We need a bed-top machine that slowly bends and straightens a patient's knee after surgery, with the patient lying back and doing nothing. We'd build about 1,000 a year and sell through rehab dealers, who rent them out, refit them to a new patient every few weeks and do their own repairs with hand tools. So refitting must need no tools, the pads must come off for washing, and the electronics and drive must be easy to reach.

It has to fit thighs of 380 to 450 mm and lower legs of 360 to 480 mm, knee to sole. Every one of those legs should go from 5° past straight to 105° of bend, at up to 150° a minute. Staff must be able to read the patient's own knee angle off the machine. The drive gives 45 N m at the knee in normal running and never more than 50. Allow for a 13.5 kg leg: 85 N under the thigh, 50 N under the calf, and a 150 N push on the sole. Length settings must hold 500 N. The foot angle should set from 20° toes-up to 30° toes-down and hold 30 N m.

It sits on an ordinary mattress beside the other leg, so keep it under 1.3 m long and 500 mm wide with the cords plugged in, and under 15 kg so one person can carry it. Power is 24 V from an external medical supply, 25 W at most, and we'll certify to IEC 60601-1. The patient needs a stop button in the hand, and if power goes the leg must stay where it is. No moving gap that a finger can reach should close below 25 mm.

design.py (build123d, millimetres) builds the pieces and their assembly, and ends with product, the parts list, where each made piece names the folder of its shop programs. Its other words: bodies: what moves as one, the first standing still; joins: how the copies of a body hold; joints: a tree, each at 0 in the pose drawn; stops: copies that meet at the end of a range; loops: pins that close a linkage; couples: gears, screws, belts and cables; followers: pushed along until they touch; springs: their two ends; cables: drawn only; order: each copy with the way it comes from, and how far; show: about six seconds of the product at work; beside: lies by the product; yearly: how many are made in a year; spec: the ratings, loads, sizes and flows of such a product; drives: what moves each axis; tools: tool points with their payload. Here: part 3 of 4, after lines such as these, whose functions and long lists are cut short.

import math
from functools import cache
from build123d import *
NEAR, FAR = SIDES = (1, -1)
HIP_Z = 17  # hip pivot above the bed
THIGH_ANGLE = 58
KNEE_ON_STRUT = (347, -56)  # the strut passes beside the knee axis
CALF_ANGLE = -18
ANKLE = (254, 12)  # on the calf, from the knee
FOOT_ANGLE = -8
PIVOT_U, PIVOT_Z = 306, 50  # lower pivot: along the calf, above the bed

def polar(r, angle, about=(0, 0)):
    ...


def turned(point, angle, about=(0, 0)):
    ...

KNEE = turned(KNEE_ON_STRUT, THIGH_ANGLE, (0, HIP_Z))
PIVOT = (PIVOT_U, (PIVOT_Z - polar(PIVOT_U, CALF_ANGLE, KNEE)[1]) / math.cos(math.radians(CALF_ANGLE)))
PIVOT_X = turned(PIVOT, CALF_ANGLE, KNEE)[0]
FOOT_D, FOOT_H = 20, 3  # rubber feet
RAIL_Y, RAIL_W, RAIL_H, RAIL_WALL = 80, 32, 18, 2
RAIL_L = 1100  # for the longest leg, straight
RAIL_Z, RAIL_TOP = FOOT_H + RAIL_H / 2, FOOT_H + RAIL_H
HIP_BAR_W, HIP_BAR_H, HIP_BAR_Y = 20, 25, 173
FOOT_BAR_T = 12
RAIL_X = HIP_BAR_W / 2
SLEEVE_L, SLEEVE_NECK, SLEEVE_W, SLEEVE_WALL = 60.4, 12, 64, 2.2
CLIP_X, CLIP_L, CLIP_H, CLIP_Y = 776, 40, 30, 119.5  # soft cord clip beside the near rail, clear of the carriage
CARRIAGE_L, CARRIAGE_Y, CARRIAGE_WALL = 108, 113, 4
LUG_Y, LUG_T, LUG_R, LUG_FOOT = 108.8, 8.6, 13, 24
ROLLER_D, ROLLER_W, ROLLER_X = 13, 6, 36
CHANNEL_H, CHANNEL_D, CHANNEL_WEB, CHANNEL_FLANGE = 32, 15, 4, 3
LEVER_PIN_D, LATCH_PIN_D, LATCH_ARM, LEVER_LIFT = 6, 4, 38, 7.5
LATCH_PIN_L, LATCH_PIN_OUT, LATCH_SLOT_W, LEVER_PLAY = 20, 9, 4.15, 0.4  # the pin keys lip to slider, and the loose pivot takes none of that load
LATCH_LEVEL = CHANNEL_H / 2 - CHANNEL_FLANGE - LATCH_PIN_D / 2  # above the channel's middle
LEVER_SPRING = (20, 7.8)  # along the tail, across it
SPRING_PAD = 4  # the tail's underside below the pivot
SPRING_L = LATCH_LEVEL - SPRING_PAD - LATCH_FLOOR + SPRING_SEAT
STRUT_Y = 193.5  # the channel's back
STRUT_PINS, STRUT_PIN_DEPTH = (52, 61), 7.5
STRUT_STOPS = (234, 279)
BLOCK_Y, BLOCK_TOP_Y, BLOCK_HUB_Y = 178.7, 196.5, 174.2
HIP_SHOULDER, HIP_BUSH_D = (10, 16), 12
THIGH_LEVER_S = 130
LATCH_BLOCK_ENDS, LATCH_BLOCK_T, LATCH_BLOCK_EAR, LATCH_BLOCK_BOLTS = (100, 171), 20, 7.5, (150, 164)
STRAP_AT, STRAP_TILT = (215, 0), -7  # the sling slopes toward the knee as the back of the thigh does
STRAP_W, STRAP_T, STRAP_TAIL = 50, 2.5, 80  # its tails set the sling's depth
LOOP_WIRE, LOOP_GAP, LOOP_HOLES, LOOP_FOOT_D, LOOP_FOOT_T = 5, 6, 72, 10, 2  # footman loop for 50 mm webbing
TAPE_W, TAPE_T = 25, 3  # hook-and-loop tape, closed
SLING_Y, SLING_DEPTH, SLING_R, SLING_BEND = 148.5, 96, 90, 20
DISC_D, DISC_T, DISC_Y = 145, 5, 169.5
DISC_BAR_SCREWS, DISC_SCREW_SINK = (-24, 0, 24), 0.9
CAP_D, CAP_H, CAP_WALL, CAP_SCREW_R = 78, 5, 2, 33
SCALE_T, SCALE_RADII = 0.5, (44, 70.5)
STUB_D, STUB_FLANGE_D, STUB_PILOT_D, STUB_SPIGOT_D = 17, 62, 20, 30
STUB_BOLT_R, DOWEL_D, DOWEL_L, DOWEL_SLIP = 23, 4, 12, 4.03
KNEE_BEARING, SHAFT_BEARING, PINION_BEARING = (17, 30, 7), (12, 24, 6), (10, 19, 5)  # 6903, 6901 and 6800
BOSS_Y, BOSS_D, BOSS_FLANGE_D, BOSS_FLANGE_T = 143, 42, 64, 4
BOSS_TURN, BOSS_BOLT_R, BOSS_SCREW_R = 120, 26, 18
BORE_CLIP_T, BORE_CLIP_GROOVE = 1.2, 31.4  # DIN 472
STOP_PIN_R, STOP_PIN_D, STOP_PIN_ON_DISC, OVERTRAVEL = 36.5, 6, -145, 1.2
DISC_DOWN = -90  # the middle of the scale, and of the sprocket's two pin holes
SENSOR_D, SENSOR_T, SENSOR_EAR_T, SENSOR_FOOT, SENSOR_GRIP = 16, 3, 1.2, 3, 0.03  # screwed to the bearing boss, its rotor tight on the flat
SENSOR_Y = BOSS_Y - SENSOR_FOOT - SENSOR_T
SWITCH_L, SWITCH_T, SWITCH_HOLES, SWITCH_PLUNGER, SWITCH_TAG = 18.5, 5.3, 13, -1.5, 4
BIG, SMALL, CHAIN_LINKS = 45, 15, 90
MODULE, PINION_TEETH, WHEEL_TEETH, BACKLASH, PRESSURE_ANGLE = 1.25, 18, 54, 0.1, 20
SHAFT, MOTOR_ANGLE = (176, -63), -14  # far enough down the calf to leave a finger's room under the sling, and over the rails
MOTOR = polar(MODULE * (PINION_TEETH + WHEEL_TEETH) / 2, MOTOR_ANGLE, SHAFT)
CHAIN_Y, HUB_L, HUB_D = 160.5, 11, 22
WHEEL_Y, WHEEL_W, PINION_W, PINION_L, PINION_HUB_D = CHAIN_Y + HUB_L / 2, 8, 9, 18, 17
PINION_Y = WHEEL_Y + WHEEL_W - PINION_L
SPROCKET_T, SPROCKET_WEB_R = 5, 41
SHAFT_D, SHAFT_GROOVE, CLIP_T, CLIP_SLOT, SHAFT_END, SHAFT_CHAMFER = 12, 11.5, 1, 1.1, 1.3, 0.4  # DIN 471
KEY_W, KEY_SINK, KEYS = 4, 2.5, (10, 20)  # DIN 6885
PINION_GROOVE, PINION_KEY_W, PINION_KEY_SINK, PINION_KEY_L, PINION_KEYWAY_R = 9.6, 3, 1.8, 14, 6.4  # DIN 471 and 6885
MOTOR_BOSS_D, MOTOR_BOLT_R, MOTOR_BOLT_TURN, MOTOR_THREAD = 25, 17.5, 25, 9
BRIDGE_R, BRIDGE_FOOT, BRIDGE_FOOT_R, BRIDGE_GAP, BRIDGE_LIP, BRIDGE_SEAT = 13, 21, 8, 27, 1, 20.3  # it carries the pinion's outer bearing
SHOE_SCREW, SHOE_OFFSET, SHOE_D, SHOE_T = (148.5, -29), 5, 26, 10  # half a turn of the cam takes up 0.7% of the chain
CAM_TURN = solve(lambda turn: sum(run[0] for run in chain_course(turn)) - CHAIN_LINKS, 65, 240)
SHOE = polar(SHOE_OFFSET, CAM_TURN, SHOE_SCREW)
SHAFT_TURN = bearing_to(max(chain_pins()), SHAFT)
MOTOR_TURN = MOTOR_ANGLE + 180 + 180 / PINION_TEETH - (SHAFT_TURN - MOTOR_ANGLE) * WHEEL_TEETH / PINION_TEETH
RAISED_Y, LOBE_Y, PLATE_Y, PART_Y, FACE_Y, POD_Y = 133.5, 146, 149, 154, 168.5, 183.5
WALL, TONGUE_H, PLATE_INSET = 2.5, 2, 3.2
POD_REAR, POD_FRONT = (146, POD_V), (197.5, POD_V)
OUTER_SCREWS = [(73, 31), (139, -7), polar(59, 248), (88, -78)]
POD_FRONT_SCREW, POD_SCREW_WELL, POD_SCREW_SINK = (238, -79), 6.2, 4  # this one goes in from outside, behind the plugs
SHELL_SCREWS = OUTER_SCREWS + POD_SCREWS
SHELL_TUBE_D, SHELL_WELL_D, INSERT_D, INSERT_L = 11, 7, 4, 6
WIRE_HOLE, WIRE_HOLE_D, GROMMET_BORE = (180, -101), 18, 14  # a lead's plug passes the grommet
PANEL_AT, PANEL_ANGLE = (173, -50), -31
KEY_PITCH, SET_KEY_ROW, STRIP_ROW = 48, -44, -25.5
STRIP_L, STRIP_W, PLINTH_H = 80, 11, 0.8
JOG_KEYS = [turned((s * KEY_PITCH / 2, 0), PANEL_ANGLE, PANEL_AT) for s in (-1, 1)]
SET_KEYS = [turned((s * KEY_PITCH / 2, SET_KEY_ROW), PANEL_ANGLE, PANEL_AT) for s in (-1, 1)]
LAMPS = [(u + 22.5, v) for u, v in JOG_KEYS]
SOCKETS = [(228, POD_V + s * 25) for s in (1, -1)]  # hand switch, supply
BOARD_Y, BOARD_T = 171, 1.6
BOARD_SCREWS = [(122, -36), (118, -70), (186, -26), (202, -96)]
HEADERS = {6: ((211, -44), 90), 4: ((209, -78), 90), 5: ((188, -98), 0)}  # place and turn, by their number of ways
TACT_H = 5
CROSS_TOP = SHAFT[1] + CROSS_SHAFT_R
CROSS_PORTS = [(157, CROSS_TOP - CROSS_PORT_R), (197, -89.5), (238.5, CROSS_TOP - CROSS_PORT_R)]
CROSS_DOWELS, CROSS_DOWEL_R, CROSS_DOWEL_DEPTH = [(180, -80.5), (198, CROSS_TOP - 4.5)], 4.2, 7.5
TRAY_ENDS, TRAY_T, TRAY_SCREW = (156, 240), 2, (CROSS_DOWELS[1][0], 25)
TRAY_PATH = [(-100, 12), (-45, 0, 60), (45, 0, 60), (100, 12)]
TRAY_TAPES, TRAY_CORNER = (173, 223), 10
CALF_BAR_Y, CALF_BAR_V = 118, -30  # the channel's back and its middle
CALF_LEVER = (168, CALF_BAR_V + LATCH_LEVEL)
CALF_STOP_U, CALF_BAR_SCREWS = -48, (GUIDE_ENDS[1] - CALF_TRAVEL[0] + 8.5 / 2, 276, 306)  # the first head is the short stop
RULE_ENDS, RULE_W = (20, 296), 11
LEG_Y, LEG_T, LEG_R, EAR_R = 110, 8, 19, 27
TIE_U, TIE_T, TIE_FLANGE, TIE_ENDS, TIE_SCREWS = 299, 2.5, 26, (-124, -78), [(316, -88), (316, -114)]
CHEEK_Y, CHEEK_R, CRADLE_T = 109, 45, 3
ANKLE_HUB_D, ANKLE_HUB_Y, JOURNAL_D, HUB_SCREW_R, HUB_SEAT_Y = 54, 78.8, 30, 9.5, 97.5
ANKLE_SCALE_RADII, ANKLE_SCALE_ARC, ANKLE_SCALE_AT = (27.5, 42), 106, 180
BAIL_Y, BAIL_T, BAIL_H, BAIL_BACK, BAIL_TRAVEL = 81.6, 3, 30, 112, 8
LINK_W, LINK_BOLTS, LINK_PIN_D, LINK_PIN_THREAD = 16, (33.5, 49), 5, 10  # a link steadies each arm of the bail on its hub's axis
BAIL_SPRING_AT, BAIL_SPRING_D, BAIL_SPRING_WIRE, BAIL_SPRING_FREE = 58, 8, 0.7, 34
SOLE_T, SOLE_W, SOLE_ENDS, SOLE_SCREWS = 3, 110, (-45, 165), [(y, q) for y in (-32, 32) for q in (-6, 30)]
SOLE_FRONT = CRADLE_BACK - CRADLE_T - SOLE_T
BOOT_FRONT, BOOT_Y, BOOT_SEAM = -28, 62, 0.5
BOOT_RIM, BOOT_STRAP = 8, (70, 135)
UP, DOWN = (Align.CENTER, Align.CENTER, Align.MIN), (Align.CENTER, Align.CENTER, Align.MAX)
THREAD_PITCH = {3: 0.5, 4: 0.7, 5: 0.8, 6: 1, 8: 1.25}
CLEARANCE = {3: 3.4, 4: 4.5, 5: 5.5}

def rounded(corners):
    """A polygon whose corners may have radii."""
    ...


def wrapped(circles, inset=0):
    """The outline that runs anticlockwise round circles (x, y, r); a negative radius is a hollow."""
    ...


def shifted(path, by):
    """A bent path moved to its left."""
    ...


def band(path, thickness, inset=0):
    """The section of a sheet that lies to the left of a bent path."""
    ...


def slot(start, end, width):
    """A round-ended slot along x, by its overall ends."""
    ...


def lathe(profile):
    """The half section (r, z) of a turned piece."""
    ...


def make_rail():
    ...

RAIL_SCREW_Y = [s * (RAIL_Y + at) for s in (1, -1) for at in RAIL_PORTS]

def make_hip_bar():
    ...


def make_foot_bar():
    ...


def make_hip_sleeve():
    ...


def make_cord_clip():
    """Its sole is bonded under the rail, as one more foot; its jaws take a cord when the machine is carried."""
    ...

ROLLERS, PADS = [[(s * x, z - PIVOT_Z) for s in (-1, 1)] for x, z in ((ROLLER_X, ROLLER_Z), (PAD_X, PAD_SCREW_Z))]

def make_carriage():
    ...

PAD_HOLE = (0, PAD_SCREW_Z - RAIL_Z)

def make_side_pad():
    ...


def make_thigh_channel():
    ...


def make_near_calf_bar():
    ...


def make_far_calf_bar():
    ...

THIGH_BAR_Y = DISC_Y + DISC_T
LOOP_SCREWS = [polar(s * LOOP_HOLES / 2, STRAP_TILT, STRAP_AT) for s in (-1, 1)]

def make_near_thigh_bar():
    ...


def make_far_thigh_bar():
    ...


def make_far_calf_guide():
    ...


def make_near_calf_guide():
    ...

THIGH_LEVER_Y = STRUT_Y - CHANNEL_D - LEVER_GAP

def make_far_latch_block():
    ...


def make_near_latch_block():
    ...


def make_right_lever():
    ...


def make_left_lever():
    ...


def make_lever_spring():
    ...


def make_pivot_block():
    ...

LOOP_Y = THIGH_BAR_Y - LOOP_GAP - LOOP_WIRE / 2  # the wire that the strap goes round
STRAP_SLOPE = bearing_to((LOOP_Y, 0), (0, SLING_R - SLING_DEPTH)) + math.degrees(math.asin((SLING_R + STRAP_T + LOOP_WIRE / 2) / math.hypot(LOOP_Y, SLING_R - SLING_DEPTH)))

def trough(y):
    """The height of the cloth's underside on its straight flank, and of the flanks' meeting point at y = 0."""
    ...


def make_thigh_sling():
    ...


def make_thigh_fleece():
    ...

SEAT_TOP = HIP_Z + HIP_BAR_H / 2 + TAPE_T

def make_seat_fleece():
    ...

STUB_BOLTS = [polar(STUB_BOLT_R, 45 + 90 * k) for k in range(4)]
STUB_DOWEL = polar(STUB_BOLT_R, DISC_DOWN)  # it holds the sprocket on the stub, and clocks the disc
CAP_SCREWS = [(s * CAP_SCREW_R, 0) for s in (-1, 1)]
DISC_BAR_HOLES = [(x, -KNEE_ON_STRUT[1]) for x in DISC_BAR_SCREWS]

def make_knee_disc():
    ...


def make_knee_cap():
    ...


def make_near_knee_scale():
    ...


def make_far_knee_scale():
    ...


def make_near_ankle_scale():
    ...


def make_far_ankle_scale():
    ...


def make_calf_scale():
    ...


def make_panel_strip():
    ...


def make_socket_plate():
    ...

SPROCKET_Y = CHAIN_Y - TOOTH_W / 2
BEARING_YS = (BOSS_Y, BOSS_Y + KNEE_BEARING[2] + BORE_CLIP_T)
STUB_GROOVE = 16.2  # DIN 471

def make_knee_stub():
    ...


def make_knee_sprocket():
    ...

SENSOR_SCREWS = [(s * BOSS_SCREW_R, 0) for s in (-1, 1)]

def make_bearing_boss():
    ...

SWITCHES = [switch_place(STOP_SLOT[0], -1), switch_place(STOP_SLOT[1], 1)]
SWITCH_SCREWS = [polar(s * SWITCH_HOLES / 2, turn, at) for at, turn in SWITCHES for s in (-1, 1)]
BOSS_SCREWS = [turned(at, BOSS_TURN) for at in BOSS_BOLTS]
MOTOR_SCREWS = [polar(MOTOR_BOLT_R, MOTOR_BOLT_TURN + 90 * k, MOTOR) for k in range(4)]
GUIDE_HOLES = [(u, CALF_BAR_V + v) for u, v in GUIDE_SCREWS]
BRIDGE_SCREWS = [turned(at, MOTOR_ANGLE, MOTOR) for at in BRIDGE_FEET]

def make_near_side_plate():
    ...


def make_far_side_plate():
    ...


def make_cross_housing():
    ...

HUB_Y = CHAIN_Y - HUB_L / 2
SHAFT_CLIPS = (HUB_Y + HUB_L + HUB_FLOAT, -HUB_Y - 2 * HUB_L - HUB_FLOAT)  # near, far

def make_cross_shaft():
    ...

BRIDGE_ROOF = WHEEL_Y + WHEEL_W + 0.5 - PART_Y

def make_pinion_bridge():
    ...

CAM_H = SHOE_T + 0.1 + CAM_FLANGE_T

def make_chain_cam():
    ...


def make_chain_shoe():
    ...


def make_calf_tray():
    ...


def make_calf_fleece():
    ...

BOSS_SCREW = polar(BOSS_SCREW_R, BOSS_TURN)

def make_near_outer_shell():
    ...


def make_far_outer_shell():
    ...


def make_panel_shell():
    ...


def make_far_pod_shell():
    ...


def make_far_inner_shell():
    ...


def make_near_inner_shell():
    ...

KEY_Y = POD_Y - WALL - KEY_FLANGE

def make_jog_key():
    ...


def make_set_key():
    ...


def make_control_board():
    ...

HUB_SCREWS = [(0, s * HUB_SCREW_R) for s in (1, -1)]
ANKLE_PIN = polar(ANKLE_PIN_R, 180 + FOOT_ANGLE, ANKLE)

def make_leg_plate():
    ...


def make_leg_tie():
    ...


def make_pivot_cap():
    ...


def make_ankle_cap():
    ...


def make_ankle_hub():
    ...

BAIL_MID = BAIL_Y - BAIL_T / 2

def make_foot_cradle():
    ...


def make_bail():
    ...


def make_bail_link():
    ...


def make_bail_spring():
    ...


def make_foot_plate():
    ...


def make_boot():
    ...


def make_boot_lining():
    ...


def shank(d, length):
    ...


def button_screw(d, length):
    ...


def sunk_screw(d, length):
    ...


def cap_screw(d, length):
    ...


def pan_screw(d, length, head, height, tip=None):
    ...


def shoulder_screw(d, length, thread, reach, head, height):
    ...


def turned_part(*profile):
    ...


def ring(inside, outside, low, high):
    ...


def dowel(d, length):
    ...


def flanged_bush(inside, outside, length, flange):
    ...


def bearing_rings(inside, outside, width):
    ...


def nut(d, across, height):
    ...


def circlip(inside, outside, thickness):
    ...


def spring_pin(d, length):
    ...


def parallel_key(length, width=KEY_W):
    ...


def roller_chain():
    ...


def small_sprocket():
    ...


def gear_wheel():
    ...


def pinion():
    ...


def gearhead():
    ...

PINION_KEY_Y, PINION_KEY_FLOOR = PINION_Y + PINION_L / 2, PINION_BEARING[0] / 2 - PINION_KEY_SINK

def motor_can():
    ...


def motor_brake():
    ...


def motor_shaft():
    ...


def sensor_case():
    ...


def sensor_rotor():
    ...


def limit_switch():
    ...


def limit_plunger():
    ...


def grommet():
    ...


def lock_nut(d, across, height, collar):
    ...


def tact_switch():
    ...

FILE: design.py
def lamp():
    top = POD_Y + 0.6 - BOARD_Y - BOARD_T
    return turned_part((0, 0), (2.2, 0), (2.2, top - 4.4), (1.5, top - 4.4), (1.5, top, 1.4), (0, top))


def ph_header(ways):
    with BuildPart() as header:
        Box(2 * ways + 1.9, 4.5, 6, align=UP)
        with Locations((0, 0, 6)):
            Box(2 * ways + 0.9, 3.5, 4.5, align=DOWN, mode=Mode.SUBTRACT)
            with Locations((0, 2)):
                Box(2, 1, 4.5, align=DOWN, mode=Mode.SUBTRACT)  # keyway
    return header.part


def ph_plug(ways):
    with BuildPart() as plug:
        with Locations((0, 0, 1.5)):
            Box(2 * ways + 0.8, 3.4, 4.5, align=UP)
            with Locations((0, 1.9)):
                Box(1.9, 0.6, 4.5, align=UP)
        with Locations((0, 0, 6)):
            Box(2 * ways + 1.8, 4.5, 1.5, align=UP)
    return plug.part


def gx_socket(pins):
    with BuildPart() as socket:
        revolve(lathe([(0, -6.5), (6, -6.5), (6, -2), (7.5, -2), (7.5, 0), (6, 0), (6, 9.5), (4.8, 9.5), (4.8, 1), (0, 1)]), Axis.Z)
        with Locations((0, 0, -6.5)), PolarLocations(2.7, pins, 90):
            Cylinder(0.5, 3.5, align=DOWN)  # solder cups
    return socket.part


def gx_plug():
    with BuildPart() as plug:
        revolve(lathe([(0, 1), (4.65, 1), (4.65, 9.5), (6, 9.5), (6, 5.2), (7.5, 5.2), (7.5, 13), (6.5, 13), (6.5, 24), (5, 27), (5, 35), (0, 35)]), Axis.Z)
        with Locations((0, 0, 9.1)), PolarLocations(7.6, 18):
            Box(0.7, 0.9, 7.8, mode=Mode.SUBTRACT)
    return plug.part


SLEEVE_END = 60


def plug_sleeve():
    return turned_part((0, 35), (4.8, 35), (3.4, SLEEVE_END), (0, SLEEVE_END))


def hand_switch():
    return turned_part((0, 0), (4, 0), (6, 18), (12, 26, 10), (12, 100, 3), (7.1, 100), (7.1, 94), (0, 94))


def power_supply():
    with BuildPart() as case:
        Box(115, 50, 32, align=UP)
        fillet(case.edges(), 4)
    return case.part


def mains_plug():
    """Blades to JIS C 8303, type A."""
    with BuildPart() as plug:
        Box(30, 24, 16, align=UP)
        fillet(plug.edges(), 3)
        with Locations(*[(15, s * 12.7 / 2, 8) for s in (1, -1)]):
            Box(17, 1.5, 6.3, align=(Align.MIN, Align.CENTER, Align.CENTER))
    return plug.part


def footman_loop():
    leg, rise = STRAP_W / 2 + 1 + LOOP_WIRE / 2, LOOP_GAP + LOOP_WIRE / 2
    with BuildPart() as loop:
        with BuildLine(Plane.XZ) as path:
            FilletPolyline((-leg, 0), (-leg, rise), (leg, rise), (leg, 0), radius=0.65 * LOOP_WIRE)
        with BuildSketch():
            with Locations((-leg, 0)):
                Circle(LOOP_WIRE / 2)
        sweep(path=path.line)
        with BuildSketch():
            add(slot(leg - LOOP_WIRE / 2 - 0.8, (LOOP_HOLES + LOOP_FOOT_D) / 2, LOOP_FOOT_D))
            with Locations((LOOP_HOLES / 2, 0)):
                Circle(CLEARANCE[4] / 2, mode=Mode.SUBTRACT)
            mirror(about=Plane.YZ)
        extrude(amount=LOOP_FOOT_T)
    return loop.part


def thigh_strap():
    """It passes under the sling and round both loops; each tail is pressed back on itself."""
    r, wire = LOOP_WIRE / 2, (LOOP_Y, 0)
    back = lambda along, out: turned((-along, r - out), STRAP_SLOPE, wire)  # down the flank from the wire, and out from the strap
    with BuildSketch() as end:
        add(wrapped([(*wire, r + STRAP_T), (*back(20, 0), STRAP_T)]))
        add(rounded([back(20, -STRAP_T), back(STRAP_TAIL, -STRAP_T), back(STRAP_TAIL, STRAP_T), back(20, STRAP_T)]))
        add(wrapped([(*wire, r), (*back(14, 0.4), 0.4)]), mode=Mode.SUBTRACT)
        mirror(about=Plane.YZ)
        y = back(STRAP_TAIL, -STRAP_T)[0]
        add(band([(y, trough(y)), (0, trough(0), SLING_R), (-y, trough(y))], STRAP_T))
    with BuildPart() as strap:
        extrude(end.sketch, STRAP_W / 2, dir=(0, 0, 1), both=True)
    return strap.part


def tape(path):
    with BuildPart() as strip:
        extrude(band(path, TAPE_T), TAPE_W / 2, both=True)
    return strip.part


def flat_tape(length, width=TAPE_W):
    with BuildPart() as strip:
        Box(length, width, TAPE_T, align=UP)
    return strip.part


# ---------------------------------------------------------------- places
BED = Plane.XZ.location
THIGH = BED * Pos(0, HIP_Z) * Rot(0, 0, THIGH_ANGLE)
DISC = THIGH * Pos(*KNEE_ON_STRUT)
CALF = BED * Pos(*KNEE) * Rot(0, 0, CALF_ANGLE)
FOOT = CALF * Pos(*ANKLE) * Rot(0, 0, FOOT_ANGLE)
CARRIAGE = BED * Pos(PIVOT_X, PIVOT_Z)
LENGTHWISE, UPRIGHT = Rot(0, 90, 0), Rot(-90, 0, 0)  # a piece's z along the link, or up from it


def seat(link, side, at, y, turn=0, inward=False, upright=False):
    """A place on one side with z pointing outboard, or inward; upright keeps the piece's y where it would otherwise keep its x."""
    over = (side == FAR) != inward
    return link * Pos(*at, side * y) * Rot(0, 0, turn) * Rot(180 * (over and not upright), 180 * (over and upright), 0)


def seats(link, places, y, sides=SIDES, **how):
    return [seat(link, side, at, y, **how) for side in sides for at in places]


def plain(link, side, at, y, turn=0):
    """A place for a handed or flat piece, which isn't turned over."""
    return link * Pos(*at, side * y) * Rot(0, 0, turn)


O = (0, 0)
SLING = THIGH * Pos(*STRAP_AT) * Rot(0, 0, STRAP_TILT) * LENGTHWISE
CALF_AXIS = (0, CALF_BAR_V)
LEVERS = {  # pivot of each lever; the tail lies along its x
    "near calf lever": plain(CALF, NEAR, CALF_LEVER, RAISED_Y), "far calf lever": plain(CALF, FAR, CALF_LEVER, RAISED_Y),
    "near thigh lever": plain(THIGH, NEAR, (THIGH_LEVER_S, LATCH_LEVEL), THIGH_LEVER_Y) * Rot(0, 180, 0),
    "far thigh lever": plain(THIGH, FAR, (THIGH_LEVER_S, LATCH_LEVEL), THIGH_LEVER_Y) * Rot(0, 180, 0)}
LEVER_HANDS = (1, -1, 1, -1)
LEVER_SPRINGS = [pivot * Pos(LEVER_SPRING[0], -SPRING_PAD - SPRING_L, hand * LEVER_SPRING[1]) * UPRIGHT for pivot, hand in zip(LEVERS.values(), LEVER_HANDS)]
BAIL_SPRINGS = [FOOT * Pos(BAIL_SPRING_AT, 0, side * BAIL_MID) * LENGTHWISE for side in SIDES]
KEY_PLACES = JOG_KEYS + SET_KEYS
BOARD_TOP = BOARD_Y + BOARD_T
MOTOR_PLACE = seat(CALF, FAR, MOTOR, PLATE_Y, MOTOR_BOLT_TURN)
HAND_SWITCH = Pos(560, -560, 12) * Rot(0, 0, 30) * Rot(90, 0, 0)
SUPPLY = Pos(330, -600, 0) * Rot(0, 0, 90)
MAINS_PLUG = Pos(170, -640, 0) * Rot(0, 0, 150)
SWITCH_PLACES = [plain(CALF, NEAR, at, PLATE_Y - SWITCH_T, turn) for at, turn in SWITCHES]
SOLE = FOOT * Pos(SOLE_FRONT, 0) * LENGTHWISE
HEADER_PLACES = {ways: seat(CALF, NEAR, at, BOARD_Y, turn, inward=True) for ways, (at, turn) in HEADERS.items()}

if __name__ == "__main__":
    knee_inner, knee_outer = bearing_rings(*KNEE_BEARING)
    shaft_inner, shaft_outer = bearing_rings(*SHAFT_BEARING)
    pinion_inner, pinion_outer = bearing_rings(*PINION_BEARING)
    pinion_seat = seat(CALF, FAR, MOTOR, PART_Y + BRIDGE_ROOF + BRIDGE_LIP)
    bearing_places = [seat(CALF, side, O, y) for side in SIDES for y in BEARING_YS]
    in_keyway = Pos(SHAFT_D / 2 - KEY_SINK, 0) * LENGTHWISE
    many = lambda places, piece: [place * piece for place in places]
    assembly = Compound(children=[
        *many(seats(BED, [(RAIL_X, RAIL_Z)], RAIL_Y), make_rail()),  # Rail
        BED * Pos(0, HIP_Z) * make_hip_bar(),  # Hip bar-1
        BED * Pos(RAIL_X + RAIL_L + FOOT_BAR_T / 2, RAIL_Z) * make_foot_bar(),  # Foot bar-1
        *many([BED * Pos(-RAIL_X, RAIL_Z, y) * Rot(0, -90, 0) for y in RAIL_SCREW_Y], sunk_screw(4, 30)),  # Hip bar screw
        *many([BED * Pos(RAIL_X + RAIL_L + FOOT_BAR_T, RAIL_Z, y) * LENGTHWISE for y in RAIL_SCREW_Y], sunk_screw(4, 25)),  # Foot bar screw
        *many([Pos(RAIL_X + x, -side * (RAIL_Y + RAIL_W / 2), FOOT_H) for side in SIDES for x in (20, RAIL_L / 2, RAIL_L - 20)], turned_part((0, 0), (FOOT_D / 2, 0), (0.42 * FOOT_D, -FOOT_H), (0, -FOOT_H))),  # Rubber foot
        *many(seats(BED, [(0, HIP_Z)], RAIL_Y + RAIL_W + 0.2), make_hip_sleeve()),  # Hip sleeve
        Pos(CLIP_X + CLIP_L, 0, 0) * Rot(0, 0, 180) * make_cord_clip(),  # Cord clip-1
        *many(seats(BED, [(0, HIP_Z)], HIP_BAR_Y), shoulder_screw(*HIP_SHOULDER, 8, 13, 16, 7)),  # Hip pivot screw
        Pos(0, 0, SEAT_TOP - TAPE_T) * Rot(0, 0, 90) * flat_tape(200, 16),  # Seat tape-1
        BED * make_seat_fleece(),  # Seat fleece-1
        *many(seats(CARRIAGE, [O], LUG_Y, upright=True), make_carriage()),  # Carriage
        *many(seats(CARRIAGE, ROLLERS, CARRIAGE_Y, inward=True), turned_part((0, 1 + ROLLER_W), (3, 1 + ROLLER_W), (3, 0), (2, 0), *shank(4, CARRIAGE_WALL))),  # Roller stud
        *many(seats(CARRIAGE, ROLLERS, CARRIAGE_Y, inward=True), ring(6.1, ROLLER_D, 1, 1 + ROLLER_W)),  # Roller
        *many(seats(CARRIAGE, [(x, y - PAD_HOLE[1]) for x, y in PADS], CARRIAGE_Y, upright=True), make_side_pad()),  # Side pad
        *many(seats(CARRIAGE, PADS, CARRIAGE_Y + CARRIAGE_WALL), sunk_screw(3, 10)),  # Pad screw
        *many(seats(CARRIAGE, [O], LUG_Y), flanged_bush(8, 10, 7.5, 15)),  # Carriage bush
        *many(seats(THIGH, [O], BLOCK_Y), make_pivot_block()),  # Pivot block
        *many(seats(THIGH, [O], BLOCK_HUB_Y, inward=True), flanged_bush(HIP_SHOULDER[0], HIP_BUSH_D, 15, 18)),  # Hip bush
        *many(seats(THIGH, [O], STRUT_Y, inward=True), make_thigh_channel()),  # Thigh channel
        *many([p * UPRIGHT for p in seats(THIGH, [(s, 0) for s in STRUT_PINS], STRUT_Y - STRUT_PIN_DEPTH)], spring_pin(4, 36)),  # Block pin
        *many(seats(THIGH, [(s, 0) for s in STRUT_STOPS], STRUT_Y), button_screw(4, 6)),  # Thigh stop screw
        plain(THIGH, NEAR, O, THIGH_BAR_Y) * make_near_thigh_bar(),  # Near thigh bar-1
        plain(THIGH, FAR, O, THIGH_BAR_Y) * make_far_thigh_bar(),  # Far thigh bar-1
        plain(THIGH, NEAR, O, THIGH_BAR_Y) * make_near_latch_block(),  # Near latch block-1
        plain(THIGH, FAR, O, THIGH_BAR_Y) * make_far_latch_block(),  # Far latch block-1
        *many(seats(THIGH, [(s, 0) for s in LATCH_BLOCK_BOLTS], THIGH_BAR_Y - LATCH_BLOCK_T, inward=True), button_screw(4, 25)),  # Block screw
        *many(seats(THIGH, [STRAP_AT], THIGH_BAR_Y, turn=STRAP_TILT, inward=True), footman_loop()),  # Strap loop
        *many(seats(THIGH, LOOP_SCREWS, THIGH_BAR_Y - LOOP_FOOT_T, inward=True), button_screw(4, 8)),  # Loop screw
        SLING * thigh_strap(),  # Thigh strap-1
        SLING * make_thigh_sling(),  # Thigh sling-1
        SLING * make_thigh_fleece(),  # Thigh fleece-1
        *many([LEVERS["near calf lever"], LEVERS["near thigh lever"]], make_right_lever()),  # Right lever
        *many([LEVERS["far calf lever"], LEVERS["far thigh lever"]], make_left_lever()),  # Left lever
        *many([p * Pos(LATCH_ARM, 0, -LATCH_PIN_OUT * hand) * Rot(90 - 90 * hand, 0, 0) for p, hand in zip(LEVERS.values(), LEVER_HANDS)], dowel(LATCH_PIN_D, LATCH_PIN_L)),  # Latch pin
        *many([p * Pos(0, 0, 0.5 * hand) * Rot(90 - 90 * hand, 0, 0) for p, hand in zip(LEVERS.values(), LEVER_HANDS)], dowel(LEVER_PIN_D, 20)),  # Lever pin
        *many(LEVER_SPRINGS, make_lever_spring()),  # Lever spring
        *many(seats(DISC, [O], DISC_Y, upright=True), make_knee_disc()),  # Knee disc
        *many(seats(DISC, DISC_BAR_HOLES, DISC_Y, inward=True), sunk_screw(5, 12)),  # Bar screw
        *many(seats(DISC, STUB_BOLTS, THIGH_BAR_Y - DISC_SCREW_SINK), sunk_screw(5, 14)),  # Disc screw
        *many(seats(DISC, [O], THIGH_BAR_Y), make_knee_cap()),  # Knee cap
        *many(seats(DISC, CAP_SCREWS, THIGH_BAR_Y + CAP_H), sunk_screw(3, 10)),  # Cap screw
        seat(DISC, NEAR, O, THIGH_BAR_Y, DISC_DOWN) * make_near_knee_scale(),  # Near knee scale-1
        seat(DISC, FAR, O, THIGH_BAR_Y, DISC_DOWN) * make_far_knee_scale(),  # Far knee scale-1
        *many(seats(DISC, [O], DISC_Y, upright=True), make_knee_stub()),  # Knee stub
        *many(seats(DISC, [O], SPROCKET_Y, turn=DISC_DOWN), make_knee_sprocket()),  # Knee sprocket
        *many(seats(DISC, [polar(STOP_PIN_R, STOP_PIN_ON_DISC)], SPROCKET_Y + SPROCKET_T, inward=True), dowel(STOP_PIN_D, 20)),  # Stop pin
        *many(seats(DISC, [STUB_DOWEL], CHAIN_Y), dowel(DOWEL_D, DOWEL_L)),  # Knee dowel
        *many(seats(DISC, [O], BOSS_Y + KNEE_BEARING[2]), ring(STUB_D + 0.1, 21, 0, BORE_CLIP_T)),  # Bearing spacer
        *many(seats(DISC, [O], BOSS_Y, inward=True), circlip(STUB_GROOVE, 20.6, CLIP_T)),  # Stub circlip
        *many(bearing_places, knee_inner),  # Knee bearing inner ring
        *many(bearing_places, knee_outer),  # Knee bearing outer ring
        *many(seats(CALF, [O], BOSS_Y + KNEE_BEARING[2]), circlip(25.4, BORE_CLIP_GROOVE, BORE_CLIP_T)),  # Bore circlip
        *many(seats(CALF, [O], PART_Y, turn=BOSS_TURN), make_bearing_boss()),  # Bearing boss
        *many(seats(CALF, BOSS_SCREWS, PART_Y + BOSS_FLANGE_T), sunk_screw(4, 8)),  # Boss screw
        plain(CALF, NEAR, O, PLATE_Y) * make_near_side_plate(),  # Near side plate-1
        plain(CALF, FAR, O, PART_Y) * make_far_side_plate(),  # Far side plate-1
        CALF * make_cross_housing(),  # Cross housing-1
        *many(seats(CALF, CROSS_DOWELS, PLATE_Y - CROSS_DOWEL_DEPTH), dowel(DOWEL_D, DOWEL_L)),  # Housing dowel

        *many(seats(CALF, CROSS_PORTS, PART_Y), sunk_screw(5, 20)),  # Housing screw
        plain(CALF, NEAR, CALF_AXIS, PLATE_Y) * make_near_calf_guide(),  # Near calf guide-1
        plain(CALF, FAR, CALF_AXIS, PLATE_Y) * make_far_calf_guide(),  # Far calf guide-1
        *many(seats(CALF, GUIDE_HOLES, PART_Y), sunk_screw(5, 16)),  # Guide screw
        MOTOR_PLACE * gearhead(),  # Gearhead-1
        MOTOR_PLACE * motor_can(),  # Motor-1
        MOTOR_PLACE * motor_brake(),  # Brake-1
        seat(CALF, FAR, MOTOR, PLATE_Y, MOTOR_TURN) * motor_shaft(),  # Motor shaft-1
        *many(seats(CALF, MOTOR_SCREWS, PART_Y, [FAR]), sunk_screw(4, 12)),  # Motor screw
        plain(CALF, NEAR, SHAFT, 0, SHAFT_TURN) * make_cross_shaft(),  # Cross shaft-1
        *many(seats(CALF, [SHAFT], PLATE_Y), shaft_inner),  # Shaft bearing inner ring
        *many(seats(CALF, [SHAFT], PLATE_Y), shaft_outer),  # Shaft bearing outer ring
        *many(seats(CALF, [SHAFT], HUB_Y, turn=SHAFT_TURN), small_sprocket()),  # Small sprocket
        seat(CALF, FAR, SHAFT, WHEEL_Y, SHAFT_TURN) * gear_wheel(),  # Gear wheel-1
        seat(CALF, NEAR, SHAFT, CHAIN_Y, SHAFT_TURN) * in_keyway * parallel_key(KEYS[0]),  # Short key-1
        seat(CALF, FAR, SHAFT, WHEEL_Y, SHAFT_TURN) * in_keyway * parallel_key(KEYS[1]),  # Long key-1
        *many([seat(CALF, NEAR, SHAFT, SHAFT_CLIPS[0]), seat(CALF, FAR, SHAFT, -SHAFT_CLIPS[1])], circlip(SHAFT_GROOVE, 15.4, CLIP_T)),  # Shaft circlip
        seat(CALF, FAR, MOTOR, PINION_Y, MOTOR_TURN) * pinion(),  # Pinion-1
        seat(CALF, FAR, MOTOR, PINION_KEY_Y, MOTOR_TURN) * Pos(PINION_KEY_FLOOR, 0) * LENGTHWISE * parallel_key(PINION_KEY_L, PINION_KEY_W),  # Pinion key-1
        seat(CALF, FAR, MOTOR, PINION_Y + PINION_L) * circlip(PINION_GROOVE, 13.2, CLIP_T),  # Pinion circlip-1
        seat(CALF, FAR, MOTOR, PART_Y, MOTOR_ANGLE) * make_pinion_bridge(),  # Pinion bridge-1
        pinion_seat * pinion_inner,  # Pinion bearing inner ring-1
        pinion_seat * pinion_outer,  # Pinion bearing outer ring-1
        *many(seats(CALF, BRIDGE_SCREWS, PART_Y + BRIDGE_SEAT, [FAR]), cap_screw(5, 25)),  # Bridge screw
        *many([plain(CALF, side, O, CHAIN_Y) for side in SIDES], roller_chain()),  # Knee chain
        *many(seats(CALF, [SHOE], PART_Y), make_chain_shoe()),  # Chain shoe
        *many(seats(CALF, [SHOE], PART_Y, turn=CAM_TURN), make_chain_cam()),  # Chain cam
        *many(seats(CALF, [SHOE_SCREW], PART_Y + CAM_H), button_screw(5, 16)),  # Cam screw
        seat(CALF, NEAR, O, SENSOR_Y) * sensor_case(),  # Angle sensor-1
        *many(seats(CALF, SENSOR_SCREWS, SENSOR_Y + SENSOR_T - SENSOR_EAR_T, [NEAR], inward=True), button_screw(3, 10)),  # Sensor screw
        seat(DISC, NEAR, O, SENSOR_Y) * sensor_rotor(),  # Sensor rotor-1
        *many(SWITCH_PLACES, limit_switch()),  # Limit switch
        *many(SWITCH_PLACES, limit_plunger()),  # Limit plunger
        *many(seats(CALF, SWITCH_SCREWS, PLATE_Y - SWITCH_T, [NEAR], inward=True), pan_screw(3, 10, 5.6, 2.4)),  # Switch screw
        *many(seats(CALF, [WIRE_HOLE, MOTOR], PLATE_Y, [NEAR]), grommet()),  # Grommet
        plain(CALF, NEAR, O, PART_Y) * make_near_inner_shell(),  # Near inner shell-1
        plain(CALF, FAR, O, PART_Y) * make_far_inner_shell(),  # Far inner shell-1
        plain(CALF, NEAR, O, PART_Y) * make_near_outer_shell(),  # Near outer shell-1
        plain(CALF, FAR, O, PART_Y) * make_far_outer_shell(),  # Far outer shell-1
        plain(CALF, NEAR, O, FACE_Y) * make_panel_shell(),  # Panel shell-1
        plain(CALF, FAR, O, FACE_Y) * make_far_pod_shell(),  # Far pod shell-1
        *many(seats(CALF, SHELL_SCREWS, LOBE_Y, inward=True), button_screw(3, 12)),  # Shell screw
        *many(seats(CALF, [BOSS_SCREW], BOSS_Y - WALL, inward=True), button_screw(3, 8)),  # Lobe screw
        *many(seats(CALF, SHELL_SCREWS, PART_Y, inward=True), ring(3, INSERT_D, -INSERT_L, 0)),  # Insert
        *many(seats(CALF, [POD_FRONT_SCREW], POD_Y - POD_SCREW_SINK), button_screw(3, 30)),  # Pod screw
        plain(CALF, NEAR, O, BOARD_Y) * make_control_board(),  # Control board-1
        *many(seats(CALF, BOARD_SCREWS, BOARD_Y, [NEAR], inward=True), pan_screw(2.9, 9.5, 5.5, 2.4, [(1.45, -7.2), (0.3, -9.5), (0, -9.5)])),  # Board screw
        *many(seats(CALF, KEY_PLACES, BOARD_TOP, [NEAR]), tact_switch()),  # Key switch
        *many(seats(CALF, KEY_PLACES, BOARD_TOP, [NEAR]), turned_part((0, 2.7), (1.75, 2.7), (1.75, TACT_H), (0, TACT_H))),  # Key switch button
        *many(seats(CALF, JOG_KEYS, KEY_Y, [NEAR]), make_jog_key()),  # Jog key
        *many(seats(CALF, SET_KEYS, KEY_Y, [NEAR]), make_set_key()),  # Set key
        *many(seats(CALF, LAMPS, BOARD_TOP, [NEAR]), lamp()),  # Lamp
        seat(CALF, NEAR, turned((0, STRIP_ROW), PANEL_ANGLE, PANEL_AT), POD_Y + PLINTH_H, PANEL_ANGLE) * make_panel_strip(),  # Panel strip-1
        HEADER_PLACES[6] * ph_header(6),  # Supply header-1
        HEADER_PLACES[6] * ph_plug(6),  # Supply lead plug-1
        HEADER_PLACES[4] * ph_header(4),  # Motor header-1
        HEADER_PLACES[4] * ph_plug(4),  # Motor lead plug-1
        HEADER_PLACES[5] * ph_header(5),  # Sensor header-1
        HEADER_PLACES[5] * ph_plug(5),  # Sensor lead plug-1
        seat(CALF, NEAR, POD_FRONT, POD_Y) * make_socket_plate(),  # Socket plate-1
        seat(CALF, NEAR, SOCKETS[0], POD_Y - WALL) * gx_socket(4),  # Hand switch socket-1
        seat(CALF, NEAR, SOCKETS[1], POD_Y - WALL) * gx_socket(2),  # Supply socket-1
        *many(seats(CALF, SOCKETS, POD_Y + SCALE_T, [NEAR]), nut(12, 14, 2)),  # Socket nut
        *many(seats(CALF, SOCKETS, POD_Y - WALL, [NEAR]), gx_plug()),  # Cord plug
        *many(seats(CALF, SOCKETS, POD_Y - WALL, [NEAR]), plug_sleeve()),  # Plug sleeve
        HAND_SWITCH * hand_switch(),  # Hand switch-1
        HAND_SWITCH * turned_part((0, 96), (7, 96), (7, 105, 2), (0, 105)),  # Stop button-1
        SUPPLY * power_supply(),  # Power supply-1
        MAINS_PLUG * mains_plug(),  # Mains plug-1
        CALF * Pos(0, CROSS_TOP) * LENGTHWISE * make_calf_tray(),  # Calf tray-1
        *many([CALF * Pos(TRAY_SCREW[0], CROSS_TOP + TRAY_T, side * TRAY_SCREW[1]) * UPRIGHT for side in SIDES], button_screw(4, 8)),  # Tray screw
        *many([CALF * Pos(u, CROSS_TOP) * LENGTHWISE for u in TRAY_TAPES], tape(shifted(TRAY_PATH, TRAY_T))),  # Calf tape
        CALF * Pos(0, CROSS_TOP) * LENGTHWISE * make_calf_fleece(),  # Calf fleece-1
        plain(CALF, NEAR, CALF_AXIS, CALF_BAR_Y) * make_near_calf_bar(),  # Near calf bar-1
        plain(CALF, FAR, CALF_AXIS, CALF_BAR_Y) * make_far_calf_bar(),  # Far calf bar-1
        *many([CALF * Pos(sum(RULE_ENDS) / 2, CALF_BAR_V + CHANNEL_H / 2, side * (CALF_BAR_Y + CHANNEL_D / 2 + 0.5)) * UPRIGHT * Rot(0, 0, 90 + 90 * side) for side in SIDES], make_calf_scale()),  # Calf scale
        *many(seats(CALF, [(CALF_STOP_U, CALF_BAR_V)], CALF_BAR_Y, inward=True), button_screw(4, 6)),  # Calf stop screw
        *many(seats(CALF, [(u, CALF_BAR_V) for u in CALF_BAR_SCREWS], CALF_BAR_Y + CHANNEL_WEB), cap_screw(5, 12)),  # Leg screw
        *many([plain(CALF, NEAR, O, LEG_Y), plain(CALF, FAR, O, LEG_Y + LEG_T)], make_leg_plate()),  # Leg plate
        CALF * Pos(TIE_U, 0) * UPRIGHT * make_leg_tie(),  # Leg tie-1
        *many(seats(CALF, TIE_SCREWS, LEG_Y - TIE_T, inward=True), button_screw(4, 10)),  # Tie screw
        *many(seats(CALF, [PIVOT], LEG_Y, inward=True), shoulder_screw(8, 10, 6, 11, 13, 5.5)),  # Leg pivot screw
        *many(seats(CALF, [PIVOT], LEG_Y + LEG_T), make_pivot_cap()),  # Pivot cap
        *many(seats(CALF, [ANKLE], LEG_Y + LEG_T), make_ankle_cap()),  # Ankle cap
        *many(seats(CALF, [ANKLE_PIN], LEG_Y + LEG_T, inward=True), dowel(4, 12)),  # Ankle stop pin
        *many(seats(FOOT, [O], LEG_Y, inward=True), make_ankle_hub()),  # Ankle hub
        *many(seats(FOOT, HUB_SCREWS, HUB_SEAT_Y, inward=True), cap_screw(5, 20)),  # Hub screw
        FOOT * UPRIGHT * make_foot_cradle(),  # Foot cradle-1
        seat(FOOT, NEAR, O, CHEEK_Y, ANKLE_SCALE_AT) * make_near_ankle_scale(),  # Near ankle scale-1
        seat(FOOT, FAR, O, CHEEK_Y, ANKLE_SCALE_AT) * make_far_ankle_scale(),  # Far ankle scale-1
        FOOT * UPRIGHT * make_bail(),  # Bail-1
        *many(seats(FOOT, [O], BAIL_Y - BAIL_T, inward=True), make_bail_link()),  # Bail link
        *many(seats(FOOT, [(x, 0) for x in LINK_BOLTS], BAIL_Y - 2 * BAIL_T, inward=True), button_screw(5, 16)),  # Link screw
        *many(seats(FOOT, [(x, 0) for x in LINK_BOLTS], BAIL_Y), lock_nut(5, 8, 4.7, 6.2)),  # Link nut
        *many(seats(FOOT, [O], ANKLE_HUB_Y, inward=True), shoulder_screw(LINK_PIN_D, 4, 4, 8, 9, 4)),  # Bail screw
        *many(BAIL_SPRINGS, make_bail_spring()),  # Bail spring
        SOLE * make_foot_plate(),  # Foot plate-1
        *many([SOLE * Pos(*at) * Rot(180, 0, 0) for at in SOLE_SCREWS], button_screw(4, 8)),  # Sole screw
        *many([SOLE * Pos(*at, SOLE_T + CRADLE_T) for at in SOLE_SCREWS], turned_part((2, -0.9), (2.7, -0.9), (2.7, 0), (3.95, 0), (3.95, 2), (2, 2))),  # Clinch nut
        SOLE * Pos(0, 58, -TAPE_T) * Rot(0, 0, 90) * flat_tape(180, 2 * TAPE_W),  # Sole tape-1
        FOOT * UPRIGHT * make_boot(),  # Boot-1
        FOOT * UPRIGHT * make_boot_lining(),  # Boot lining-1
        FOOT * Pos(BOOT_FRONT - TAPE_T, sum(BOOT_STRAP) / 2) * LENGTHWISE * Rot(0, 0, 90) * flat_tape(BOOT_STRAP[1] - BOOT_STRAP[0], 22),  # Boot tape-1
    ])


# ---------------------------------------------------------------- the product
def on(side, name, each=1):
    """The copies on one side of a piece that both sides have."""
    return [f"{name}-{k + 1 + each * (side == FAR)}" for k in range(each)]


def both(name, each=1):
    return on(NEAR, name, each) + on(FAR, name, each)


def copies(name, count):
    return [f"{name}-{k + 1}" for k in range(count)]


def one(side, name):
    return on(side, name)[0]


def handed(side, name):
    return f"{'Near' if side == NEAR else 'Far'} {name}-1"


def hand(side):
    return "near" if side == NEAR else "far"


def point(place, *at):
    return [round(v, 3) for v in (place * Pos(*at)).position]


def way(place, *along):
    return [round(v, 6) for v in (place * Pos(*along)).position - place.position]


def joins(kind, these, those):
    return [[a, b, kind] for a, b in zip(these, those if isinstance(those, list) else [those] * len(these))]


def put(names, source=None, travel=30, **how):
    names = [names] if isinstance(names, str) else names
    return {"put": names, **({"from": source, "travel": travel} if source else {}), **how}


def group(name, steps, source=None, travel=30, **how):
    return [{"group": name, "steps": steps}, put("@" + name, source, travel, **how)]


def thread(d, start, end, male=True, pitch=None, at=O):
    return {"male": male, "d": d, "pitch": pitch or THREAD_PITCH[d], "from": [*at, start], "to": [*at, end]}


BRIGHT, GREY, WHITE = "aluminium", "#a3a5aa plastic", "#f2f3f7 plastic"
BEIGE, BLUE, CLOTH, FLEECE = "#c5bd86 plastic", "#2f93ec plastic", "#8f9296 fabric", "#c9cad6 felt"
MADE = {  # material: finish: pieces
    "aluminium 6063-T6": {BRIGHT: ["Rail", "Carriage", "Near thigh bar", "Far thigh bar", "Near calf bar", "Far calf bar", "Near calf guide", "Far calf guide", "Cross housing"], "#a3a5aa paint": ["Thigh channel"]},
    "aluminium 6061-T6": {BRIGHT: ["Hip bar", "Foot bar", "Near latch block", "Far latch block", "Knee disc", "Bearing boss", "Near side plate", "Far side plate", "Pinion bridge", "Chain cam",
                                   "Leg plate", "Ankle hub", "Calf tray", "Foot plate"]},
    "aluminium 5052-H32": {BRIGHT: ["Leg tie", "Foot cradle"]},
    "steel C45": {"grey steel": ["Knee stub", "Knee sprocket"]},
    "hardened shaft steel": {"steel": ["Cross shaft"]},
    "structural steel S700MC": {"#7fa6dc paint": ["Bail"]},  # one tooth alone must hold the foot
    "structural steel S355": {"zinc steel": ["Bail link"]},
    "stainless steel 304": {"stainless steel": ["Lever spring", "Bail spring"]},
    "acetal (POM)": {WHITE: ["Side pad", "Chain shoe"]},
    "TPE": {"#8fa9cf plastic": ["Cord clip"]},
    "PC-ABS V0": {BEIGE: ["Near inner shell", "Far inner shell", "Near outer shell", "Far outer shell", "Panel shell", "Far pod shell"]},
    "PA6-GF30": {GREY: ["Pivot block"], BLUE: ["Right lever", "Left lever"]},
    "ABS": {GREY: ["Hip sleeve"], WHITE: ["Knee cap", "Ankle cap", "Pivot cap", "Jog key"], BLUE: ["Set key"]},
    "PC": {WHITE: ["Near knee scale", "Far knee scale", "Near ankle scale", "Far ankle scale", "Calf scale", "Panel strip", "Socket plate"]},
    "fabric": {CLOTH: ["Thigh sling", "Boot"]},
    "felt": {FLEECE: ["Seat fleece", "Thigh fleece", "Calf fleece", "Boot lining"]},
    "FR4": {"green": ["Control board"]}}
STANDARD = {  # screws into metal go in with medium thread locker
    "Hip bar screw": "ISO10642 M4x30", "Foot bar screw": "ISO10642 M4x25", "Bar screw": "ISO10642 M5x12", "Disc screw": "ISO10642 M5x14", "Cap screw": "ISO10642 M3x10", "Boss screw": "ISO10642 M4x8",
    "Housing screw": "ISO10642 M5x20", "Guide screw": "ISO10642 M5x16", "Motor screw": "ISO10642 M4x12", "Pad screw": "ISO10642 M3x10",
    "Thigh stop screw": "ISO7380 M4x6", "Calf stop screw": "ISO7380 M4x6", "Block screw": "ISO7380 M4x25", "Loop screw": "ISO7380 M4x8", "Cam screw": "ISO7380 M5x16",
    "Tray screw": "ISO7380 M4x8", "Tie screw": "ISO7380 M4x10", "Sole screw": "ISO7380 M4x8", "Leg screw": "ISO4762 M5x12", "Hub screw": "ISO4762 M5x20", "Bridge screw": "ISO4762 M5x25",
    "Switch screw": "ISO7045 M3x10", "Sensor screw": "ISO7380 M3x10", "Shell screw": "ISO7380 M3x12", "Lobe screw": "ISO7380 M3x8", "Pod screw": "ISO7380 M3x30", "Board screw": "TAPPING 2.9x9.5",
    "Link screw": "ISO7380 M5x16", "Link nut": "ISO7040 M5", "Insert": "INSERT M3x6", "Clinch nut": "CLINCH M4", "Rubber foot": "FOOT 20x3",
    **{f"{name} bearing {part} ring": f"BEARING {size}" for name, size in (("Knee", 6903), ("Shaft", 6901), ("Pinion", 6800)) for part in ("inner", "outer")}}
GEAR_MOTOR = "planetary gear motor 42 mm, 24 V, 222:1, 5 rpm, 7 N m, 0.8 A, 360 N radial at 12 mm, with spring-applied brake"
TRACK_ROLLER, TAPE = "track roller 13 x 6, acetal tyre, stud M4 with locking patch", "hook-and-loop tape, self-adhesive hook side"
SENSOR, MICROSWITCH = "rotary position sensor, potentiometer 10k, 333 deg, hollow D shaft 4, two fixing feet", "sealed long-stroke microswitch 18.5 x 7 x 5.3, pin plunger, opens at 0.8 of 2.1, 1 NC, 24 V 1 A"
TACT, PENDANT, GX_PLUG = "long-travel tactile switch 6 x 6 x 5, 1 mm stroke, surface mount, 5.5 N", "pendant hand switch with stop button, 1 NO + 1 NC, 24 V 1 A", "GX aviation connector, 12 mm cable plug, with bend relief"
BLACK = "black plastic"
UNITS = {  # what is bought, material, finish, grams, further words
    "Hip pivot screw": ("shoulder screw 10 x 16, M8, ISO 7379, with locking patch", "stainless steel", "stainless steel", 24, {"threads": [thread(8, 0, -13)]}),
    "Leg pivot screw": ("shoulder screw 8 x 10, M6, ISO 7379, with locking patch", "stainless steel", "stainless steel", 11, {"threads": [thread(6, 0, -11)]}),
    "Bail screw": ("shoulder screw 5 x 4, M4, with locking patch", "stainless steel", "stainless steel", 3.2, {"threads": [thread(4, 0, -8)]}),
    "Latch pin": ("knurled pin 4 x 20, hardened, straight knurl 10 long", "hardened steel", "steel", 2, {}),
    **{name: (f"hardened dowel pin {d} m6 x {length}, steel, ISO 8734", "hardened steel", "steel", grams, {})
       for names, d, length, grams in ((("Lever pin", "Stop pin"), 6, 20, 4.4), (("Ankle stop pin", "Knee dowel", "Housing dowel"), 4, 12, 1.2)) for name in names},
    "Grommet": ("rubber grommet for an 18 mm hole, 18 x 14, 5 mm panel", "rubber", "black rubber", 1.3, {}),
    "Strap loop": ("footman loop for 50 mm webbing, 5 mm wire, two holes 4.5", "stainless steel", "stainless steel", 13, {}),
    "Thigh strap": ("webbing strap 50 mm, polyester, with hook-and-loop tails", "fabric", CLOTH, 35, {}),
    "Bearing spacer": ("spacer ring 17 x 21 x 1.2, ground", "steel", "steel", 1.1, {}),
    "Roller stud": (TRACK_ROLLER, "stainless steel", "stainless steel", 1.7, {"threads": [thread(4, 0, -CARRIAGE_WALL)]}),
    "Roller": (TRACK_ROLLER, "acetal", WHITE, 1, {}),
    "Carriage bush": ("flanged plain bush 8 x 10 x 7.5, flange 15, plastic", "filled pa6 with solid lubricant", "dark grey plastic", 0.45, {}),
    "Hip bush": ("flanged plain bush 10 x 12 x 15, flange 18, plastic", "filled pa6 with solid lubricant", "dark grey plastic", 1, {}),
    "Block pin": ("slotted spring pin ISO 8752 4 x 36, heavy duty", "spring steel", "stainless steel", 2.1, {}),
    "Stub circlip": ("shaft circlip DIN 471 17 x 1, groove 16.2 x 1.1", "spring steel", "blackened steel", 0.8, {"flexible": True}),
    "Shaft circlip": ("shaft circlip DIN 471 12 x 1, groove 11.5 x 1.1", "spring steel", "blackened steel", 0.5, {"flexible": True}),
    "Pinion circlip": ("shaft circlip DIN 471 10 x 1, groove 9.6 x 1.1", "spring steel", "blackened steel", 0.35, {"flexible": True}),
    "Bore circlip": ("bore circlip DIN 472 30 x 1.2, groove 31.4 x 1.3", "spring steel", "blackened steel", 2.1, {"flexible": True}),
    "Short key": ("parallel key DIN6885 A 4 x 4 x 10, steel C45", "steel C45", "steel", 1.15, {}),
    "Long key": ("parallel key DIN6885 A 4 x 4 x 20, steel C45", "steel C45", "steel", 2.4, {}),
    "Pinion key": ("parallel key DIN6885 A 3 x 3 x 14, steel C45", "steel C45", "steel", 0.95, {}),
    "Knee chain": (f"roller chain 04C-1, simplex, {CHAIN_LINKS} pitches", "steel", "grey steel", 80, {}),
    "Small sprocket": (f"sprocket 04C-1, {SMALL} teeth, hardened, finished bore 12 H7 with keyway, centred on a tooth gap within 0.5 deg", "steel C45", "grey steel", 28, {}),  # the keyways time the two knees
    "Gear wheel": (f"spur gear module {MODULE}, {WHEEL_TEETH} teeth, induction hardened, finished bore 12 H7 with keyway", "steel C45", "grey steel", 220, {}),
    "Pinion": (f"spur gear module {MODULE}, {PINION_TEETH} teeth, induction hardened, finished bore 10 H7 with keyway", "steel C45", "grey steel", 32, {}),
    "Gearhead": (GEAR_MOTOR, "steel and zinc", "steel", 430, {"threads": [thread(4, 0, -MOTOR_THREAD, False, at=polar(MOTOR_BOLT_R, 90 * k)) for k in range(len(MOTOR_SCREWS))]}),
    "Motor": (GEAR_MOTOR, "zinc steel", "zinc steel", 300, {}),
    "Brake": (GEAR_MOTOR, "steel", "blackened steel", 90, {}),
    "Motor shaft": (GEAR_MOTOR, "steel C45", "steel", 29, {}),
    "Angle sensor": (SENSOR, "pbt", BLACK, 1.2, {}),
    "Sensor rotor": (SENSOR, "pom", WHITE, 0.1, {}),
    "Limit switch": (MICROSWITCH, "pbt", BLACK, 0.6, {}),
    "Limit plunger": (MICROSWITCH, "pom", "red plastic", 0.02, {}),
    "Key switch": (TACT, "pa6", BLACK, 0.25, {}),
    "Key switch button": (TACT, "pom", "grey plastic", 0.03, {}),
    "Lamp": ("LED 3 mm green, 2 V 10 mA, on a spacer", "epoxy", "#8be03a plastic", 0.3, {}),
    "Hand switch socket": ("GX aviation connector, 12 mm panel socket, 4 pins, 125 V, 5 A", "zinc alloy, nickel plated", "nickel", 6, {"threads": [thread(12, 0, 9.5, pitch=1)]}),
    "Supply socket": ("GX aviation connector, 12 mm panel socket, 2 pins, 125 V, 5 A", "zinc alloy, nickel plated", "nickel", 6, {"threads": [thread(12, 0, 9.5, pitch=1)]}),
    "Socket nut": ("panel nut M12 x 1", "brass, nickel plated", "nickel", 1, {"threads": [thread(12, 0, 2, False, 1)]}),
    "Cord plug": (GX_PLUG, "zinc alloy, nickel plated", "nickel", 12, {"threads": [thread(12, 5.2, 9.5, False, 1)]}),
    "Plug sleeve": (GX_PLUG, "PVC", BLACK, 1.5, {}),
    "Hand switch": (PENDANT, "ABS", WHITE, 45, {}),
    "Stop button": (PENDANT, "ABS", "red plastic", 2, {}),
    "Power supply": ("medical power supply adapter with IEC inlet, 100-240 V to 24 V, 1.67 A, 40 W, class II", "PC", BLACK, 250, {}),
    "Mains plug": ("mains plug type A, 125 V, 7 A, moulded on its cord", "PVC", BLACK, 20, {}),
    **{f"{name} header": (f"JST PH header, {ways} ways, 2 A", "pa66", WHITE, 0.3, {}) for name, ways in (("Supply", 6), ("Motor", 4), ("Sensor", 5))},
    **{f"{name} lead plug": (f"JST PH plug, {ways} ways, 2 A", "pa66", WHITE, 0.3, {}) for name, ways in (("Supply", 6), ("Motor", 4), ("Sensor", 5))},
    **{f"{name} tape": (TAPE, "fabric", CLOTH, grams, {}) for name, grams in (("Seat", 2), ("Calf", 3), ("Sole", 6), ("Boot", 1))}}

OUT = {side: [0, -side, 0] for side in SIDES}
IN = {side: OUT[-side] for side in SIDES}
ACROSS, ABOVE = OUT[NEAR], [0, 0, 1]
LEVER_COPIES = dict(zip(LEVERS, ["Right lever-1", "Left lever-1", "Right lever-2", "Left lever-2"]))
LATCH_PINS, LEVER_PINS, LEVER_COILS = [dict(zip(LEVERS, copies(name, len(LEVERS)))) for name in ("Latch pin", "Lever pin", "Lever spring")]
LEVER_HOSTS = {name: name.split()[1] for name in LEVERS}
KEY_NAMES = dict(zip(["bend key", "straighten key", "bend limit key", "straight limit key"], copies("Jog key", 2) + copies("Set key", 2)))
KEY_BUTTONS = dict(zip([f"{name} switch" for name in KEY_NAMES], copies("Key switch button", 4)))
ROLLER_NAMES = {f"roller {k + 1}": place for k, place in enumerate(seats(CARRIAGE, ROLLERS, CARRIAGE_Y, inward=True))}
PLUNGERS = dict(zip(["straight limit switch", "bend limit switch"], copies("Limit plunger", 2)))
PODS = {NEAR: "Panel shell-1", FAR: "Far pod shell-1"}
SOCKET_COPIES = ["Hand switch socket-1", "Supply socket-1"]
HEADER_COPIES, LEAD_PLUGS = [[f"{name} {part}-1" for name in ("Supply", "Motor", "Sensor")] for part in ("header", "lead plug")]
SCREW_COUNT, OUTER_COUNT = len(SHELL_SCREWS), len(OUTER_SCREWS)
INSERT_COPIES = both("Insert", SCREW_COUNT)
INSERTS = {  # by the shell that holds them
    handed(NEAR, "outer shell"): INSERT_COPIES[:OUTER_COUNT], PODS[NEAR]: INSERT_COPIES[OUTER_COUNT:SCREW_COUNT],
    handed(FAR, "outer shell"): INSERT_COPIES[SCREW_COUNT:][:OUTER_COUNT], PODS[FAR]: INSERT_COPIES[SCREW_COUNT:][OUTER_COUNT:]}
PLATES = [handed(side, "side plate") for side in SIDES]
CARRIAGE_RANGE = [SLEEVE_W / 2 + CARRIAGE_L / 2 - PIVOT_X, RAIL_X + RAIL_L - CARRIAGE_L / 2 - PIVOT_X]

BODIES = {
    "base": ["Hip bar-1"],
    "carriages": [*both("Carriage"), *both("Roller stud", 2), *both("Side pad", 2), *both("Pad screw", 2), *both("Carriage bush")],
    **{name: [f"Roller-{k + 1}"] for k, name in enumerate(ROLLER_NAMES)},
    "lower thigh": [*both("Pivot block"), *both("Hip bush"), *both("Thigh channel"), *both("Block pin", 2), *both("Thigh stop screw", 2)],
    "thigh": [*[handed(side, name) for side in SIDES for name in ("thigh bar", "latch block", "knee scale")], *both("Block screw", 2), *both("Strap loop"), *both("Loop screw", 2),
              "Thigh strap-1", "Thigh sling-1", "Thigh fleece-1", *copies("Lever pin", 4)[2:], *copies("Lever spring", 4)[2:],
              *both("Knee disc"), *both("Bar screw", 3), *both("Disc screw", 4), *both("Knee cap"), *both("Cap screw", 2), *both("Knee stub"), *both("Knee sprocket"), *both("Knee dowel"),
              *both("Stop pin"), *both("Stub circlip"), *both("Bearing spacer"), *both("Knee bearing inner ring", 2), "Sensor rotor-1"],
    "calf": [*PLATES, *both("Knee bearing outer ring", 2), *both("Bore circlip"), *both("Bearing boss"), *both("Boss screw", 3), "Cross housing-1", *both("Housing dowel", 2), *both("Housing screw", 3),
             *[handed(side, name) for side in SIDES for name in ("calf guide", "inner shell")], *both("Guide screw", 4), *both("Lever pin"), *both("Lever spring"),
             "Gearhead-1", "Motor-1", "Brake-1", *copies("Motor screw", 4), "Pinion bridge-1", "Pinion bearing outer ring-1", *copies("Bridge screw", 2),
             *both("Shaft bearing outer ring"), *both("Knee chain"), *both("Chain shoe"), *both("Chain cam"), *both("Cam screw"),
             "Angle sensor-1", *copies("Sensor screw", 2), *copies("Limit switch", 2), *copies("Switch screw", 4), *copies("Grommet", 2),
             *INSERTS, *both("Shell screw", SCREW_COUNT), *both("Lobe screw"), *both("Pod screw"), *INSERT_COPIES,
             "Control board-1", *copies("Board screw", 4), *copies("Key switch", 4), *copies("Lamp", 2), "Panel strip-1", "Socket plate-1", *HEADER_COPIES, *LEAD_PLUGS, *SOCKET_COPIES,
             *copies("Socket nut", 2), *copies("Cord plug", 2), *copies("Plug sleeve", 2), "Calf tray-1", *both("Tray screw"), *copies("Calf tape", 2), "Calf fleece-1"],
    "cross shaft": ["Cross shaft-1", *both("Shaft bearing inner ring"), *both("Small sprocket"), "Gear wheel-1", "Short key-1", "Long key-1", *both("Shaft circlip")],
    "motor shaft": ["Motor shaft-1", "Pinion-1", "Pinion key-1", "Pinion circlip-1", "Pinion bearing inner ring-1"],
    **{name: [LEVER_COPIES[name], LATCH_PINS[name]] for name in LEVERS},
    **{name: [copy] for name, copy in (KEY_NAMES | KEY_BUTTONS | PLUNGERS).items()},
    "lower calf": [*[handed(side, "calf bar") for side in SIDES], *both("Calf scale"), *both("Calf stop screw"), *both("Leg screw", 3), *both("Leg plate"), "Leg tie-1", *both("Tie screw", 2),
                   *both("Leg pivot screw"), *both("Pivot cap"), *both("Ankle cap"), *both("Ankle stop pin"), *both("Ankle hub"), *both("Hub screw", 2), *both("Bail screw")],
    "foot": ["Foot cradle-1", *[handed(side, "ankle scale") for side in SIDES], *both("Bail spring"), "Foot plate-1", *copies("Sole screw", 4), *copies("Clinch nut", 4),
             "Sole tape-1", "Boot-1", "Boot lining-1", "Boot tape-1"],
    "bail": ["Bail-1", *both("Bail link"), *both("Link screw", 2), *both("Link nut", 2)]}
